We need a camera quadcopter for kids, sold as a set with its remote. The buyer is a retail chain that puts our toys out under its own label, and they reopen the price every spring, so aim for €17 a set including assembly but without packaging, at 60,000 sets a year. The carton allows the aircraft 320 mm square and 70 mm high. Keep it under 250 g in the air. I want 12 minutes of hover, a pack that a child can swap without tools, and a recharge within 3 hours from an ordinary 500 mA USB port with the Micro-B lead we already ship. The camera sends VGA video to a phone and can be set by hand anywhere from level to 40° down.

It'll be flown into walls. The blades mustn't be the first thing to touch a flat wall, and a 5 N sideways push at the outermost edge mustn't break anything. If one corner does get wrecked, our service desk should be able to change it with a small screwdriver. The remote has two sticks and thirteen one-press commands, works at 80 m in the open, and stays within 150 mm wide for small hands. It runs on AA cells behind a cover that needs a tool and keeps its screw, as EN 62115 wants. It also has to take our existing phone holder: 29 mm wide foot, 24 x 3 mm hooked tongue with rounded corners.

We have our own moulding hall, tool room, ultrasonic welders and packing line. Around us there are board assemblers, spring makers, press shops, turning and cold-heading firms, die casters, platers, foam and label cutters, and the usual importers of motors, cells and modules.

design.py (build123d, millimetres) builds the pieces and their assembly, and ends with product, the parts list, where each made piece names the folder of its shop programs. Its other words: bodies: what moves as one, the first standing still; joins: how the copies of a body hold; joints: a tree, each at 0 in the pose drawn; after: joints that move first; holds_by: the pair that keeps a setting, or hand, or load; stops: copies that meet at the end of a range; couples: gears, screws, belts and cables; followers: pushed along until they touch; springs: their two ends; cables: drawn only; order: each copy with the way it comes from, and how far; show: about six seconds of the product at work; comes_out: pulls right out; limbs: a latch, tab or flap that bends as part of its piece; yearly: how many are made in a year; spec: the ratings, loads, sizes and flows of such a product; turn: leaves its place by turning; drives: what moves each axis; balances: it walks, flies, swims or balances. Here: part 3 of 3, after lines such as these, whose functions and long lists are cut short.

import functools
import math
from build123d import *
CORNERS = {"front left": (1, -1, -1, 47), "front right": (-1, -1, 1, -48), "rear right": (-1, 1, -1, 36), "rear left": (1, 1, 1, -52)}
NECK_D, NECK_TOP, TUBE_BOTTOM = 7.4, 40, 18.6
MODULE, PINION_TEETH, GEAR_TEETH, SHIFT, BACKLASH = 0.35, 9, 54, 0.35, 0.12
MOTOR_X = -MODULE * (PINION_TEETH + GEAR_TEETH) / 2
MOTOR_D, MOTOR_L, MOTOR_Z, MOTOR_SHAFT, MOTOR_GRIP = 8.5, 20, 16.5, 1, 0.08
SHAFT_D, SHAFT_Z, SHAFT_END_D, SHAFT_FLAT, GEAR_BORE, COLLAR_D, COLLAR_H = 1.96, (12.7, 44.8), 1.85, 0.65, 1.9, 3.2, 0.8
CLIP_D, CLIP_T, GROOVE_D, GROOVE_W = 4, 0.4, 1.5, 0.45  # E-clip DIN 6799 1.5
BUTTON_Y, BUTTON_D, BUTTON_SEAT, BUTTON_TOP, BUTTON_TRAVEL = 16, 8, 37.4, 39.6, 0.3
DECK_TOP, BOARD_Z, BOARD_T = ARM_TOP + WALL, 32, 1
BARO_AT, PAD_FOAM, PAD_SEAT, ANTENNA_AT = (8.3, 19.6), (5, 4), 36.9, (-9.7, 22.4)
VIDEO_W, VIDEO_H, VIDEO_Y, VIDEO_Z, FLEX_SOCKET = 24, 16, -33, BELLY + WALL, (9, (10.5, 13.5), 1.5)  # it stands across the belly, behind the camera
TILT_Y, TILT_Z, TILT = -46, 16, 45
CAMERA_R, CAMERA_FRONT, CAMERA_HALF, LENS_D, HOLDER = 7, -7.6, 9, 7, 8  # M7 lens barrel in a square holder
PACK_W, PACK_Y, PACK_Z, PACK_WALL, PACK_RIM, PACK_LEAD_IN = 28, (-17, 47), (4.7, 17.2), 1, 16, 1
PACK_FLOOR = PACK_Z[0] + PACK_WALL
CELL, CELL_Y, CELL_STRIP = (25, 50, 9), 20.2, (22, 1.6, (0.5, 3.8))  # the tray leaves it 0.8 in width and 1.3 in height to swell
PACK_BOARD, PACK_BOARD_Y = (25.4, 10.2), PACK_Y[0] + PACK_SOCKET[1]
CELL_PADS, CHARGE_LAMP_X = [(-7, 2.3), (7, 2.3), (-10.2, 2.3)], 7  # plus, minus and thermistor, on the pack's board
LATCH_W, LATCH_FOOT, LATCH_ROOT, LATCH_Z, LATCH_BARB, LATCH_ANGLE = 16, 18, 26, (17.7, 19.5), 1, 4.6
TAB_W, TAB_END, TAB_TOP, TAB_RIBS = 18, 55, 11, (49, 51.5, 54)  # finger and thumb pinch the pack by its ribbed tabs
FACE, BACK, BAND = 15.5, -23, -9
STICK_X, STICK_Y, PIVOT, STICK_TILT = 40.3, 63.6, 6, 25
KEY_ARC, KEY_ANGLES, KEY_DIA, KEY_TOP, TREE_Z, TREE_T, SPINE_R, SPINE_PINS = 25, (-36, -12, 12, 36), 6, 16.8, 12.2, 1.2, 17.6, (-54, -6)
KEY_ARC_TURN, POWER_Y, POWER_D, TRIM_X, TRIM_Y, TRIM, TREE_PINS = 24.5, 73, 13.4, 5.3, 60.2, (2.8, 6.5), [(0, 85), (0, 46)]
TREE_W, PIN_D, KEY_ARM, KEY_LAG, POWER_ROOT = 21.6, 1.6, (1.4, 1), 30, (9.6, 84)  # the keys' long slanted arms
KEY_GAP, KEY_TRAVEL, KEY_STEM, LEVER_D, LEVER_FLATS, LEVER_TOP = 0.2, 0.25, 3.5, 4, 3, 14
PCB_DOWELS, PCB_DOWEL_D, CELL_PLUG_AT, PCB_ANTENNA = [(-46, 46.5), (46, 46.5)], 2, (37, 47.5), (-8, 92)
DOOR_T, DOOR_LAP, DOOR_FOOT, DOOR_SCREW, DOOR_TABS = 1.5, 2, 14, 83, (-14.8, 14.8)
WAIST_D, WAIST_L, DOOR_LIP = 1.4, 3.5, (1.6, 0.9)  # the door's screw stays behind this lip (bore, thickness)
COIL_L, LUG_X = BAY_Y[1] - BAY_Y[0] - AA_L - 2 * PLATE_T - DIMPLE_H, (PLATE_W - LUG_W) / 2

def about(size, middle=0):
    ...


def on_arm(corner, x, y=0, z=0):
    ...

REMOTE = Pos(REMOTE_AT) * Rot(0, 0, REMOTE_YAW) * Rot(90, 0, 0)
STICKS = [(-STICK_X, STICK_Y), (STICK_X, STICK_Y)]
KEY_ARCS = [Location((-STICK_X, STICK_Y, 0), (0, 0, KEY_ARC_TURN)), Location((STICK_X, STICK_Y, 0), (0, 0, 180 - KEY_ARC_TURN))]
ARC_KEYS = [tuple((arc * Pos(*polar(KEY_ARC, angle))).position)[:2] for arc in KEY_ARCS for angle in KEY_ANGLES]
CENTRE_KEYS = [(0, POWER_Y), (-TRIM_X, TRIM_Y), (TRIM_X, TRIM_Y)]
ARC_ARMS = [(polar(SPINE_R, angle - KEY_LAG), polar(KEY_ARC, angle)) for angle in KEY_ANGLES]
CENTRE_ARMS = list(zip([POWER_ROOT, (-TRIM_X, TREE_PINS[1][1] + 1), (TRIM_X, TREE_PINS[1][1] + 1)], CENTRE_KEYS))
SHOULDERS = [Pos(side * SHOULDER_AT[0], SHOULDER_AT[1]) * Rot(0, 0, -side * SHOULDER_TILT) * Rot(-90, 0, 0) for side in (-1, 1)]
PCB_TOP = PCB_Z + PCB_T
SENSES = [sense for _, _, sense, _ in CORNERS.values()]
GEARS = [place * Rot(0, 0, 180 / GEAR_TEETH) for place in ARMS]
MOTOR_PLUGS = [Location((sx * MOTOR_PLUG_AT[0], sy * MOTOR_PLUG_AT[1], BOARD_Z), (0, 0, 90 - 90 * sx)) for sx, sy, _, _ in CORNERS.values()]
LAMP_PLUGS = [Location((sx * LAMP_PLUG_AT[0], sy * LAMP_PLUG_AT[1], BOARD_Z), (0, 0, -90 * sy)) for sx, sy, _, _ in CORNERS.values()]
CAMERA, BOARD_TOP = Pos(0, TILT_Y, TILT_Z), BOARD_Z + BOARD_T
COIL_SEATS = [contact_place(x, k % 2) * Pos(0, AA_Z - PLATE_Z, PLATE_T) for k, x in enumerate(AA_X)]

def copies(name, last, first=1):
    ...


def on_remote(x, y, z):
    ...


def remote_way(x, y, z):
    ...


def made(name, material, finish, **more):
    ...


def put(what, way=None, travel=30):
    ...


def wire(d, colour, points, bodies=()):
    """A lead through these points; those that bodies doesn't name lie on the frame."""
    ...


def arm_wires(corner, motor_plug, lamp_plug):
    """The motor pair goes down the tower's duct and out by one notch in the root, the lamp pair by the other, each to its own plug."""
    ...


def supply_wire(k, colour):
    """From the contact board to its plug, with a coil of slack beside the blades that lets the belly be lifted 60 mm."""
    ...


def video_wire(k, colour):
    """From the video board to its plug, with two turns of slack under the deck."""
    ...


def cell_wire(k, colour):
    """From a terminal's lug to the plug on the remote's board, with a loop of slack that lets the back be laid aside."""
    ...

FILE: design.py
def key_limb(copy, place, start, centre, size):
    """A key that bends the arm which runs to it from start; it turns about the middle of the arm's free length."""
    run = Vector(centre) - Vector(start)
    way, lever = run.normalized(), (run.length + size[1] / 2 - 2) / 2
    root = Vector(*centre, TREE_Z + KEY_ARM[1] / 2) - way * lever
    xs, ys = about(size[0] + 0.4, centre[0]), about(size[1] + 0.4, centre[1])
    frame = Plane(REMOTE * place)
    return {"of": copy, "box": [[xs[0], ys[0], TREE_Z - 0.5], [xs[1], ys[1], KEY_TOP + 0.5]], "at": tuple(frame.from_local_coords(root)),
            "axis": tuple(frame.from_local_coords(way.rotate(Axis.Z, 90)) - frame.origin), "range": [0, round(math.degrees((KEY_GAP + KEY_TRAVEL) / (lever + KEY_STEM / 2)), 1)]}


def arm_steps(k):
    """One arm with its drive, built aside. Cover, clip and gear come off again by hand, and then the motor."""
    aside = tuple(Plane(GEARS[k - 1]).x_dir * -(CLIP_D / 2 + SHAFT_D / 2))
    return [{"group": f"motor {k}", "steps": [put([f"Motor-{k}", f"Motor rotor-{k}"]), put(f"Pinion-{k}", BELOW, 6)]},
            {"group": f"shaft {k}", "steps": [put(f"Rotor shaft-{k}"), put(f"Propeller seat-{k}", ABOVE, 10)]},
            {"group": f"cover {k}", "steps": [put(f"Arm cover-{k}"), put(f"Lamp lens-{k}", ABOVE, 10), put(f"Lamp board-{k}", ABOVE, 10)]},
            {"group": f"arm {k}", "steps": [put(f"Arm-{k}"), put(f"Bush-{k}", BELOW, 6), put(f"Bush-{k + 4}", ABOVE, 6), put(f"Trim disc-{k}", ABOVE, 15),
                                            put(f"@motor {k}", BELOW), put(f"@shaft {k}", ABOVE, 35), put(f"Main gear-{k}", BELOW, 10),
                                            {**put(f"Shaft clip-{k}"), "path": [aside, (0, 0, -8)]}, put(f"@cover {k}", BELOW, 15),
                                            put(copies("Cover screw", 3 * k, 3 * k - 2), BELOW, 15)]}]


ABOVE, BELOW, FRONT, REAR = (0, 0, 1), (0, 0, -1), remote_way(0, 0, 1), remote_way(0, 0, -1)
BLACK, LIME = "#2b2b2d plastic", "#b9e214 plastic"
NUMBERED = list(enumerate(CORNERS, 1))
PROPELLERS = ["Propeller A-1", "Propeller B-1", "Propeller A-2", "Propeller B-2"]
CHANNELS = {"left stick": ("climb", "yaw"), "right stick": ("pitch", "roll stick")}
HANDS = list(enumerate(CHANNELS, 1))
MOTOR = "coreless brushed motor 8.5 x 20, 3.7 V 7 W, 50,000 rpm, 1 mm shaft with knurled end"
STICK, SWITCH = "two-axis thumb stick, 2 x 10 k, spring centred", "tactile switch 4.5 x 4.5 x 3.8, 1.6 N"
KEY_SWITCH, SIDE_SWITCH = "tactile switch 6 x 6 x 13, 1.6 N", "side-push tactile switch 6 x 3.5, 1.6 N"
KEY_LIMBS = [*(key_limb(f"Key arc-{k}", place, *ends, (KEY_DIA, KEY_DIA)) for k, place in enumerate(KEY_ARCS, 1) for ends in ARC_ARMS),
             *(key_limb("Centre keys-1", Pos(), *ends, size) for ends, size in zip(CENTRE_ARMS, ((POWER_D, POWER_D), TRIM, TRIM)))]
KEYS = range(1, len(KEY_LIMBS) + 1)
SPRING_PLATES = ["Cell terminal-1", *copies("Cell bridge", 3)]
FLIGHT_PLUGS = [*copies("Arm plug", 4), *copies("Lamp plug", 4), "Supply plug-1", "Video plug-1"]
# Slack that lets the plugs be reached with the belly or the remote's back held off
SUPPLY_COIL = (9.3, -24.3), 4.3, (12.1, 16.2), range(-45, 811, 45)  # middle, radius, heights, angles
VIDEO_COIL = (5.2, -35), 3.7, (23, 24.8)  # middle of its ends, radius, heights
FLEX_LOOP = [(-36.7, 16.5), (-35.3, 18.6), (-34.6, 21.2), (-33, 22.3), (-31.7, 20.8)]
CELL_LOOP = [(25, 32, 3), (26, 27, 9), (23, 19, 8), (27, 14, 3), (35, 17, -2), (38, 27, -8), (38, 38, -14.5), (38, 43.5, -15)]

product = {
    "name": "Camera quadcopter with remote",
    "yearly": 60000,
    "pieces": {
        **made("Chassis", "ABS", BLACK), **made("Canopy", "ABS", LIME), **made("Lower shell", "ABS", BLACK), **made("Power button", "ABS", BLACK),
        **made("Arm", "ABS", BLACK), **made("Arm cover", "ABS", BLACK), **made("Guard", "PA6", BLACK),
        **made("Trim disc", "ABS", "chrome"), **made("Spinner", "ABS", "chrome"),
        **made("Pinion", "PA6", "white plastic"), **made("Main gear", "acetal (POM)", "white plastic"),
        **made("Rotor shaft", "stainless steel 304", "stainless steel"), **made("Propeller seat", "acetal (POM)", BLACK),
        **made("Propeller A", "PP", LIME), **made("Propeller B", "PP", LIME),
        **made("Lamp lens", "PS", "clear"), **made("Lamp board", "FR4", "white plastic"),
        **made("Flight board", "FR4", "green plastic"), **made("Contact board", "FR4", "green plastic"), **made("Pack board", "FR4", "green plastic"),
        **made("Battery blade", "brass C260", "tin"), **made("Barometer pad", "foam", "black foam"),
        **made("Camera half", "ABS", BLACK), **made("Battery tray", "ABS", BLACK), **made("Battery lid", "ABS", BLACK),
        **made("Remote front", "ABS", BLACK), **made("Remote back", "ABS", BLACK), **made("Battery door", "ABS", BLACK), **made("Remote board", "FR4", "green plastic"),
        **made("Centre keys", "ABS", LIME), **made("Key arc", "ABS", LIME), **made("Shoulder key", "ABS", LIME), **made("Stick cap", "ABS", LIME),
        **made("Cell bridge", "steel DC01", "nickel"), **made("Cell terminal", "steel DC01", "nickel"), **made("Cell spring", "spring steel", "nickel"),
        "Bush": {"bought": "oil-impregnated sintered bronze bush 2 x 4 x 3", "finish": "bronze", "material": "sintered bronze", "grams": 0.19},
        "Shaft clip": {"bought": "DIN6799 1.5"},
        "Motor": {"bought": MOTOR, "finish": "nickel", "material": "steel", "grams": 4.8},
        "Motor rotor": {"bought": MOTOR, "finish": "steel", "material": "steel", "grams": 0.15},
        **{name: {"bought": f"{kind} header and plug, {amps} A", "finish": "white plastic", "material": "PA6", "grams": grams} for name, kind, amps, grams in (
            ("Arm plug", "JST XH 2-pole", 3, 0.4), ("Lamp plug", "PicoBlade 2-pole", 1, 0.07), ("Video plug", "PicoBlade 3-pole", 1, 0.1),
            ("Supply plug", "BT2.0 2-pole", 9, 0.6), ("Cell plug", "JST PH 2-pole", 2, 0.2))},
        "Power switch": {"bought": SWITCH, "finish": "nickel", "grams": 0.08},
        "Power switch plunger": {"bought": SWITCH, "finish": BLACK, "grams": 0.02},
        "Barometer": {"bought": "pressure sensor BMP280", "finish": "nickel", "grams": 0.01},
        "Video board": {"bought": "Wi-Fi VGA video module 3.7 V 1 W", "finish": "#1c3f8f plastic", "material": "FR4", "grams": 1.8},
        "Lens module": {"bought": "VGA camera module with M7 lens", "finish": "#111111 plastic", "grams": 0.8},
        "Friction ring": {"bought": "ORING 3x1"},
        "Spinner ring": {"bought": "ORING 4.5x1"},
        "Flight cell": {"bought": "lithium polymer cell 902550, 3.7 V 1000 mAh 25C, with protection board and thermistor", "finish": "aluminium", "grams": 20},
        "Pack socket": {"bought": "2-pole blade socket with funnels, 10 A", "finish": BLACK, "material": "PA6", "grams": 0.8},
        "Charge socket": {"bought": "USB Micro-B receptacle, 5 V 1.8 A", "finish": "nickel", "grams": 0.2},
        "Stick unit": {"bought": STICK, "finish": "zinc steel", "grams": 3},
        "Stick yoke": {"bought": STICK, "finish": "white plastic", "grams": 0.2},
        "Stick lever": {"bought": STICK, "finish": "white plastic", "grams": 0.2},
        "Key switch": {"bought": KEY_SWITCH, "finish": "nickel", "grams": 0.3},
        "Key plunger": {"bought": KEY_SWITCH, "finish": BLACK, "grams": 0.1},
        "Shoulder switch": {"bought": SIDE_SWITCH, "finish": "nickel", "grams": 0.2},
        "Shoulder plunger": {"bought": SIDE_SWITCH, "finish": BLACK, "grams": 0.02},
        "Pilot lamp": {"bought": "diffused red LED 3 mm, 20 mA, on a 4 x 9 spacer", "finish": "#5a1010 plastic", "grams": 0.2},
        "AA cell": {"bought": "CELL AA", "grams": 23},
        "Door screw": {"bought": "captive thread-forming screw 2 x 8, waisted under its head", "finish": "zinc steel", "material": "steel", "grams": 0.2,
                       "threads": [{"male": True, "d": 2, "pitch": -0.6, "from": (0, 0, -WAIST_L), "to": (0, 0, -8)}]},
        **{name: {"bought": f"TAPPING {size}"} for size, names in {"1.4x4": ("Cover screw", "Board screw"), "1.4x5": ("Propeller screw",),
                                                                   "1.7x6": ("Arm screw", "Canopy screw"), "1.7x10": ("Shell screw",),
                                                                   "2x6": ("Remote board screw",), "2x8": ("Remote case screw",)}.items() for name in names},
    },
    "bodies": {
        "frame": ["Chassis-1"],
        **{f"{corner} rotor": [f"Rotor shaft-{k}", f"Main gear-{k}", f"Shaft clip-{k}", f"Propeller seat-{k}", PROPELLERS[k - 1],
                               f"Propeller screw-{k}", f"Spinner ring-{k}", f"Spinner-{k}"] for k, corner in NUMBERED},
        **{f"{corner} motor": [f"Motor rotor-{k}", f"Pinion-{k}"] for k, corner in NUMBERED},
        "camera": [*copies("Camera half", 2), "Lens module-1", *copies("Friction ring", 2)],
        "button": ["Power button-1", "Power switch plunger-1"],
        "pack": ["Battery tray-1", "Battery lid-1", "Flight cell-1", "Pack socket-1", "Pack board-1", "Charge socket-1"],
        **{f"{hand} yoke": [f"Stick yoke-{k}"] for k, hand in HANDS},
        **{hand: [f"Stick lever-{k}", f"Stick cap-{k}"] for k, hand in HANDS},
        **{f"shoulder key {k}": [f"Shoulder key-{k}", f"Shoulder plunger-{k}"] for k in (1, 2)},
        **{f"plunger {k}": [f"Key plunger-{k}"] for k in KEYS},
    },
    "joins": [
        *([a, b, how] for k, _ in NUMBERED for a, b, how in (
            (f"Bush-{k}", f"Arm-{k}", "press"), (f"Bush-{k + 4}", f"Arm-{k}", "press"), (f"Motor-{k}", f"Arm-{k}", "press"),
            (f"Trim disc-{k}", f"Arm-{k}", "glue"), (f"Guard-{k}", f"Arm-{k}", "snap"),
            (f"Pinion-{k}", f"Motor rotor-{k}", "press"), (f"Shaft clip-{k}", f"Rotor shaft-{k}", "snap"),
            (f"Propeller seat-{k}", f"Rotor shaft-{k}", "press"), (f"Spinner ring-{k}", PROPELLERS[k - 1], "press"), (f"Spinner-{k}", f"Spinner ring-{k}", "press"))),
        *([part, "Flight board-1", "solder"] for part in (*FLIGHT_PLUGS, "Power switch-1", "Barometer-1")), ["Barometer pad-1", "Canopy-1", "glue"],
        *([socket, "Pack board-1", "solder"] for socket in ("Pack socket-1", "Charge socket-1")),
        *([f"Cell spring-{k}", plate, "solder"] for k, plate in enumerate(SPRING_PLATES, 1)),
        *([blade, "Contact board-1", "solder"] for blade in copies("Battery blade", 2)),
        ["Camera half-1", "Camera half-2", "glue"], ["Battery lid-1", "Battery tray-1", "weld"], ["Flight cell-1", "Battery tray-1", "glue"],
        *([keys, "Remote front-1", "glue"] for keys in ("Centre keys-1", *copies("Key arc", 2))),
        *([part, "Remote board-1", "solder"] for part in copies("Key switch", 11) + copies("Shoulder switch", 2) + copies("Stick unit", 2) + ["Cell plug-1", "Pilot lamp-1"]),
        *([f"Stick cap-{k}", f"Stick lever-{k}", "press"] for k, _ in HANDS),
    ],
    "joints": [
        *({"name": f"{corner} rotor", "type": "hinge", "on": "frame", "moves": f"{corner} rotor", "at": on_arm(corner, 0, 0, NECK_TOP), "axis": ABOVE}
          for corner in CORNERS),
        *({"name": f"{corner} motor", "type": "hinge", "on": "frame", "moves": f"{corner} motor", "at": on_arm(corner, MOTOR_X, 0, MOTOR_Z), "axis": ABOVE}
          for corner in CORNERS),
        {"name": "camera tilt", "type": "hinge", "on": "frame", "moves": "camera", "at": (0, TILT_Y, TILT_Z),
         "axis": (1, 0, 0), "range": [0, TILT], "holds_by": ["Friction ring-1", "Lower shell-1"]},
        {"name": "power button", "type": "slide", "on": "frame", "moves": "button", "at": (0, BUTTON_Y, BUTTON_SEAT),
         "axis": BELOW, "range": [0, BUTTON_TRAVEL], "holds_by": ["Power switch plunger-1", "Power switch-1"]},
        {"name": "battery", "type": "slide", "on": "frame", "moves": "pack", "at": (0, PACK_Y[1], sum(PACK_Z) / 2),
         "axis": (0, 1, 0), "range": [0, 66], "comes_out": True, "after": {"latch": LATCH_ANGLE},
         "holds_by": ["Battery lid-1", "Chassis-1"]},
        *({"name": name, "type": "hinge", "on": on, "moves": moves, "at": on_remote(*STICKS[k - 1], PIVOT),
           "axis": remote_way(*axis), "range": [-STICK_TILT, STICK_TILT], "holds_by": [f"{a}-{k}", f"{b}-{k}"]}
          for k, hand in HANDS for name, on, moves, axis, a, b in ((CHANNELS[hand][0], "frame", f"{hand} yoke", (-1, 0, 0), "Stick yoke", "Stick unit"),
                                                                   (CHANNELS[hand][1], f"{hand} yoke", hand, (0, 1, 0), "Stick lever", "Stick yoke"))),
        *({"name": f"shoulder key {k}", "type": "slide", "on": "frame", "moves": f"shoulder key {k}",
           "at": tuple((REMOTE * place).position), "axis": tuple(-Plane(REMOTE * place).z_dir),
           "range": [0, BUTTON_TRAVEL], "holds_by": [f"Shoulder plunger-{k}", f"Shoulder switch-{k}"]} for k, place in enumerate(SHOULDERS, 1)),
        *({"name": f"plunger {k}", "type": "slide", "on": "frame", "moves": f"plunger {k}", "at": on_remote(*at, PCB_TOP + 3), "axis": REAR, "range": [0, BUTTON_TRAVEL]}
          for k, at in zip(KEYS, ARC_KEYS + CENTRE_KEYS)),
    ],
    "followers": [{"joint": f"plunger {k}", "between": [f"Key plunger-{k}", f"key {k}"], "toward": -1} for k in KEYS],
    "stops": [{"joint": "camera tilt", "at": 0, "between": ["Camera half-1", "Lower shell-1"]},
              {"joint": "camera tilt", "at": TILT, "between": ["Camera half-1", "Chassis-1"]}],
    "limbs": [{"name": "latch", "of": "Battery lid-1", "box": [[-LATCH_W / 2 - 0.3, LATCH_ROOT, LATCH_Z[0] - 0.2], [LATCH_W / 2 + 0.3, TAB_END + 1, LATCH_Z[1] + 2]],
               "at": (0, LATCH_ROOT, sum(LATCH_Z) / 2), "axis": (-1, 0, 0), "range": [0, LATCH_ANGLE]},
              *({"name": f"key {k}", **limb} for k, limb in enumerate(KEY_LIMBS, 1))],
    "springs": [{"copy": f"Cell spring-{k}", **{end: ["frame", tuple((seat * Pos(0, 0, z)).position)] for end, z in (("from", 0), ("to", COIL_L))}}
                for k, seat in enumerate(COIL_SEATS, 1)],
    "couples": [{"follows": f"{corner} motor", "drive": f"{corner} rotor", "ratio": -GEAR_TEETH / PINION_TEETH, "between": [f"Pinion-{k}", f"Main gear-{k}"]}
                for k, corner in NUMBERED],
    # Hover: 0.39 N a rotor at 5,500 rpm, 4 mN m and 1.2 A. Full power on a full pack: 6,700 rpm, 6 mN m, 1.8 A and 0.6 N.
    "drives": [{"joint": f"{corner} rotor", "by": [f"Motor-{k}", f"Motor rotor-{k}"], "rated": 0.004, "peak": 0.006, "speed": 40000, "brake": False}
               for k, corner in NUMBERED],
    "balances": True,

    # Rails. VBAT: the flight cell with its protection board, 3.7 V, 4.5 A in hover and 8.4 A at most, by socket, blades, a 10 A fuse, two 20 AWG wires and a 9 A plug.
    #   +3V0: its regulator, 40 mA, for the controller, inertial sensor, barometer and radio. VCAM: VBAT switched by Q6, 0.3 A, by the video plug.
    #   Motors 1 to 4: low-side MOSFETs Q1 to Q4 (5 A, rated for a 3 V gate) with 3 A diodes, by the 3 A arm plugs. A blocked winding (0.32 ohm) would draw 9 A, so each
    #   has a 20 milliohm shunt on an analogue input: the controller holds it to 2 A, and stops all four if one stays there for 0.2 s at under half duty.
    #   Lamps: Q5, 12 mA each, by the lamp plugs.
    #   The power button wakes the controller. The remote's stop key is a radio command that turns Q1 to Q4 off. There are no brakes or encoders.
    #   After 1 s without the remote's signal the controller levels the aircraft, lets it sink by the barometer and turns Q1 to Q4 off once it falls no further.
    #   Remote: four AA cells, 6 V, 20 mA, by the cell plug, a resettable fuse, a diode and a MOSFET to its 3.3 V regulator. The power key turns
    #   that MOSFET on and the controller holds it; let go, it cuts off sticks, radio and controller, and under 2 microamperes flow.
    #   Charging: out of the aircraft, 5 V from any USB lead to the pack's own charger, 0.49 A, which reads the cell's thermistor by a third lead.
    "cables": [
        *(lead for plugged in zip(CORNERS, MOTOR_PLUGS, LAMP_PLUGS) for lead in arm_wires(*plugged)),
        *(supply_wire(k, colour) for k, colour in enumerate(("red", "black"))),
        *(wire(d, colour, [(-x, y, PACK_FLOOR + z) for y in (CELL_Y - CELL[1] / 2 - CELL_STRIP[1], PACK_BOARD_Y + BOARD_T)], ["pack"] * 2)
          for (x, z), d, colour in zip(CELL_PADS, (1.45, 1.45, 0.7), ("red", "black", "white"))),
        *(video_wire(k, colour) for k, colour in enumerate(("red", "black", "yellow"))),
        wire(0.3, "orange", [(0, TILT_Y + 3.6, TILT_Z), (0, TILT_Y + CAMERA_R + 0.5, TILT_Z), *((0, y, z) for y, z in FLEX_LOOP),
                             (0, FLEX_LOOP[-1][0], VIDEO_Z + FLEX_SOCKET[1][1])], ["camera"] * 2),
        wire(0.6, "grey", [(*ANTENNA_AT, BOARD_TOP), (ANTENNA_AT[0], ANTENNA_AT[1] + 1.5, BOARD_TOP + 1.6),
                           (ANTENNA_AT[0], 32, DECK_TOP + 1.5), (-3, 39, DECK_TOP + 0.5), (9, 39, DECK_TOP + 0.5)]),
        *(cell_wire(k, colour) for k, colour in enumerate(("red", "black"))),
        wire(0.6, "grey", [on_remote(*p) for p in ((*PCB_ANTENNA, PCB_TOP), (PCB_ANTENNA[0], PCB_ANTENNA[1] + 1.5, 2),
                                                   (PCB_ANTENNA[0] - 5, 98, 4), (PCB_ANTENNA[0] - 27, 97, 4))]),
    ],
    "order": [
        *(step for k, _ in NUMBERED for step in arm_steps(k)),
        {"group": "flight board", "steps": [put("Flight board-1"), put(FLIGHT_PLUGS, BELOW, 10), put(["Power switch-1", "Power switch plunger-1"], ABOVE, 10),
                                            put("Barometer-1", ABOVE, 10)]},
        {"group": "camera", "steps": [put("Camera half-1"), put("Lens module-1", (-1, 0, 0), 12), put("Camera half-2", (-1, 0, 0), 12),
                                      put("Friction ring-1", (1, 0, 0), 5), put("Friction ring-2", (-1, 0, 0), 5)]},
        {"group": "contact board", "steps": [put("Contact board-1"), put(copies("Battery blade", 2), ABOVE, 10)]},  # soldered, with its lead, on the bench
        {"group": "belly", "steps": [put("Lower shell-1"), put("@contact board", ABOVE), put(copies("Board screw", 6, 5), ABOVE),
                                     put(["@camera", "Video board-1"], ABOVE, 22)]},  # these two go in with the flex already plugged
        {"group": "pack board", "steps": [put("Pack board-1"), put("Charge socket-1", (0, 1, 0), 5), put("Pack socket-1", (0, -1, 0), 5)]},
        {"group": "pack", "steps": [put("Battery tray-1"), put(["@pack board", "Flight cell-1"], ABOVE, 15), put("Battery lid-1", ABOVE, 10)]},
        {"group": "canopy", "steps": [put("Canopy-1"), put("Barometer pad-1", BELOW, 20)]},
        put("Chassis-1"),
        *(put(f"@arm {k}", BELOW, 25) for k, _ in NUMBERED), put(copies("Arm screw", 4), BELOW, 10),
        put("@flight board", ABOVE, 15), put(copies("Board screw", 4), ABOVE, 10),
        put("Power button-1", ABOVE, 10), put("@canopy", ABOVE, 20), put(copies("Canopy screw", 2), BELOW, 20),
        put("@belly", BELOW), put(copies("Shell screw", 6), BELOW, 25),  # all leads are plugged from below while the belly is held off
        put(copies("Guard", 4), ABOVE), put(PROPELLERS, ABOVE, 12), put(copies("Propeller screw", 4), ABOVE, 10), put(copies("Spinner ring", 4), ABOVE, 10),
        put(copies("Spinner", 4), ABOVE, 10),
        put("@pack", (0, 1, 0), 70),
        {"group": "remote board", "steps": [put("Remote board-1"), *(put([f"Key switch-{k}", f"Key plunger-{k}"], FRONT, 15) for k in KEYS),
                                            *(put([f"Shoulder switch-{k}", f"Shoulder plunger-{k}"], FRONT, 15) for k in (1, 2)),
                                            *(put([f"Stick unit-{k}", f"Stick yoke-{k}", f"Stick lever-{k}"], FRONT, 20) for k, _ in HANDS),
                                            put("Pilot lamp-1", FRONT, 15), put(copies("Stick cap", 2), FRONT, 20), put("Cell plug-1", REAR, 10)]},
        *({"group": f"contact {k}", "steps": [put(plate), put(f"Cell spring-{k}", remote_way(0, 1 if k % 2 else -1, 0), 5)]} for k, plate in enumerate(SPRING_PLATES, 1)),
        {"group": "remote back", "steps": [put("Remote back-1"), put([*(f"@contact {k}" for k in range(1, 5)), "Cell terminal-2"], REAR, 22)]},
        {"group": "remote", "steps": [
            put("Remote front-1"), put(["Centre keys-1", *copies("Key arc", 2)], REAR, 22), put("@remote board", REAR, 38),
            put(copies("Remote board screw", 5), REAR, 10), put(copies("Shoulder key", 2), REAR, 10),
            put("@remote back", REAR, 10), put(copies("Remote case screw", 4), REAR), put(copies("AA cell", 4), REAR, 20),
            {**put("Battery door-1"), "turn": {"at": on_remote(0, DOOR_FOOT, BACK + DOOR_T / 2), "axis": remote_way(-1, 0, 0), "angle": 6},
             "path": [remote_way(0, 2.3, -0.24), remote_way(0, 0, -15)]},
            put("Door screw-1", REAR, 10)]},
        put("@remote", ABOVE),
    ],
    "show": [
        {"move": {"power button": BUTTON_TRAVEL}, "seconds": 0.3}, {"move": {"power button": 0}, "light": True, "seconds": 0.3},
        {"move": {"climb": STICK_TILT, **{f"{corner} rotor": sense * 540 for corner, sense in zip(CORNERS, SENSES)}}, "seconds": 1.2},
        {"move": {"pitch": STICK_TILT, "camera tilt": TILT, **{f"{corner} rotor": sense * 1980 for corner, sense in zip(CORNERS, SENSES)}}, "seconds": 2, "steady": True},
        {"move": {"climb": 0, "pitch": 0, "camera tilt": 0, **{f"{corner} rotor": sense * 3600 for corner, sense in zip(CORNERS, SENSES)}},
         "seconds": 2.2, "steady": True},
    ],
    "spec": {"grams": 365, "volts": 3.7, "watts": 15, "run_hours": 0.2},
}
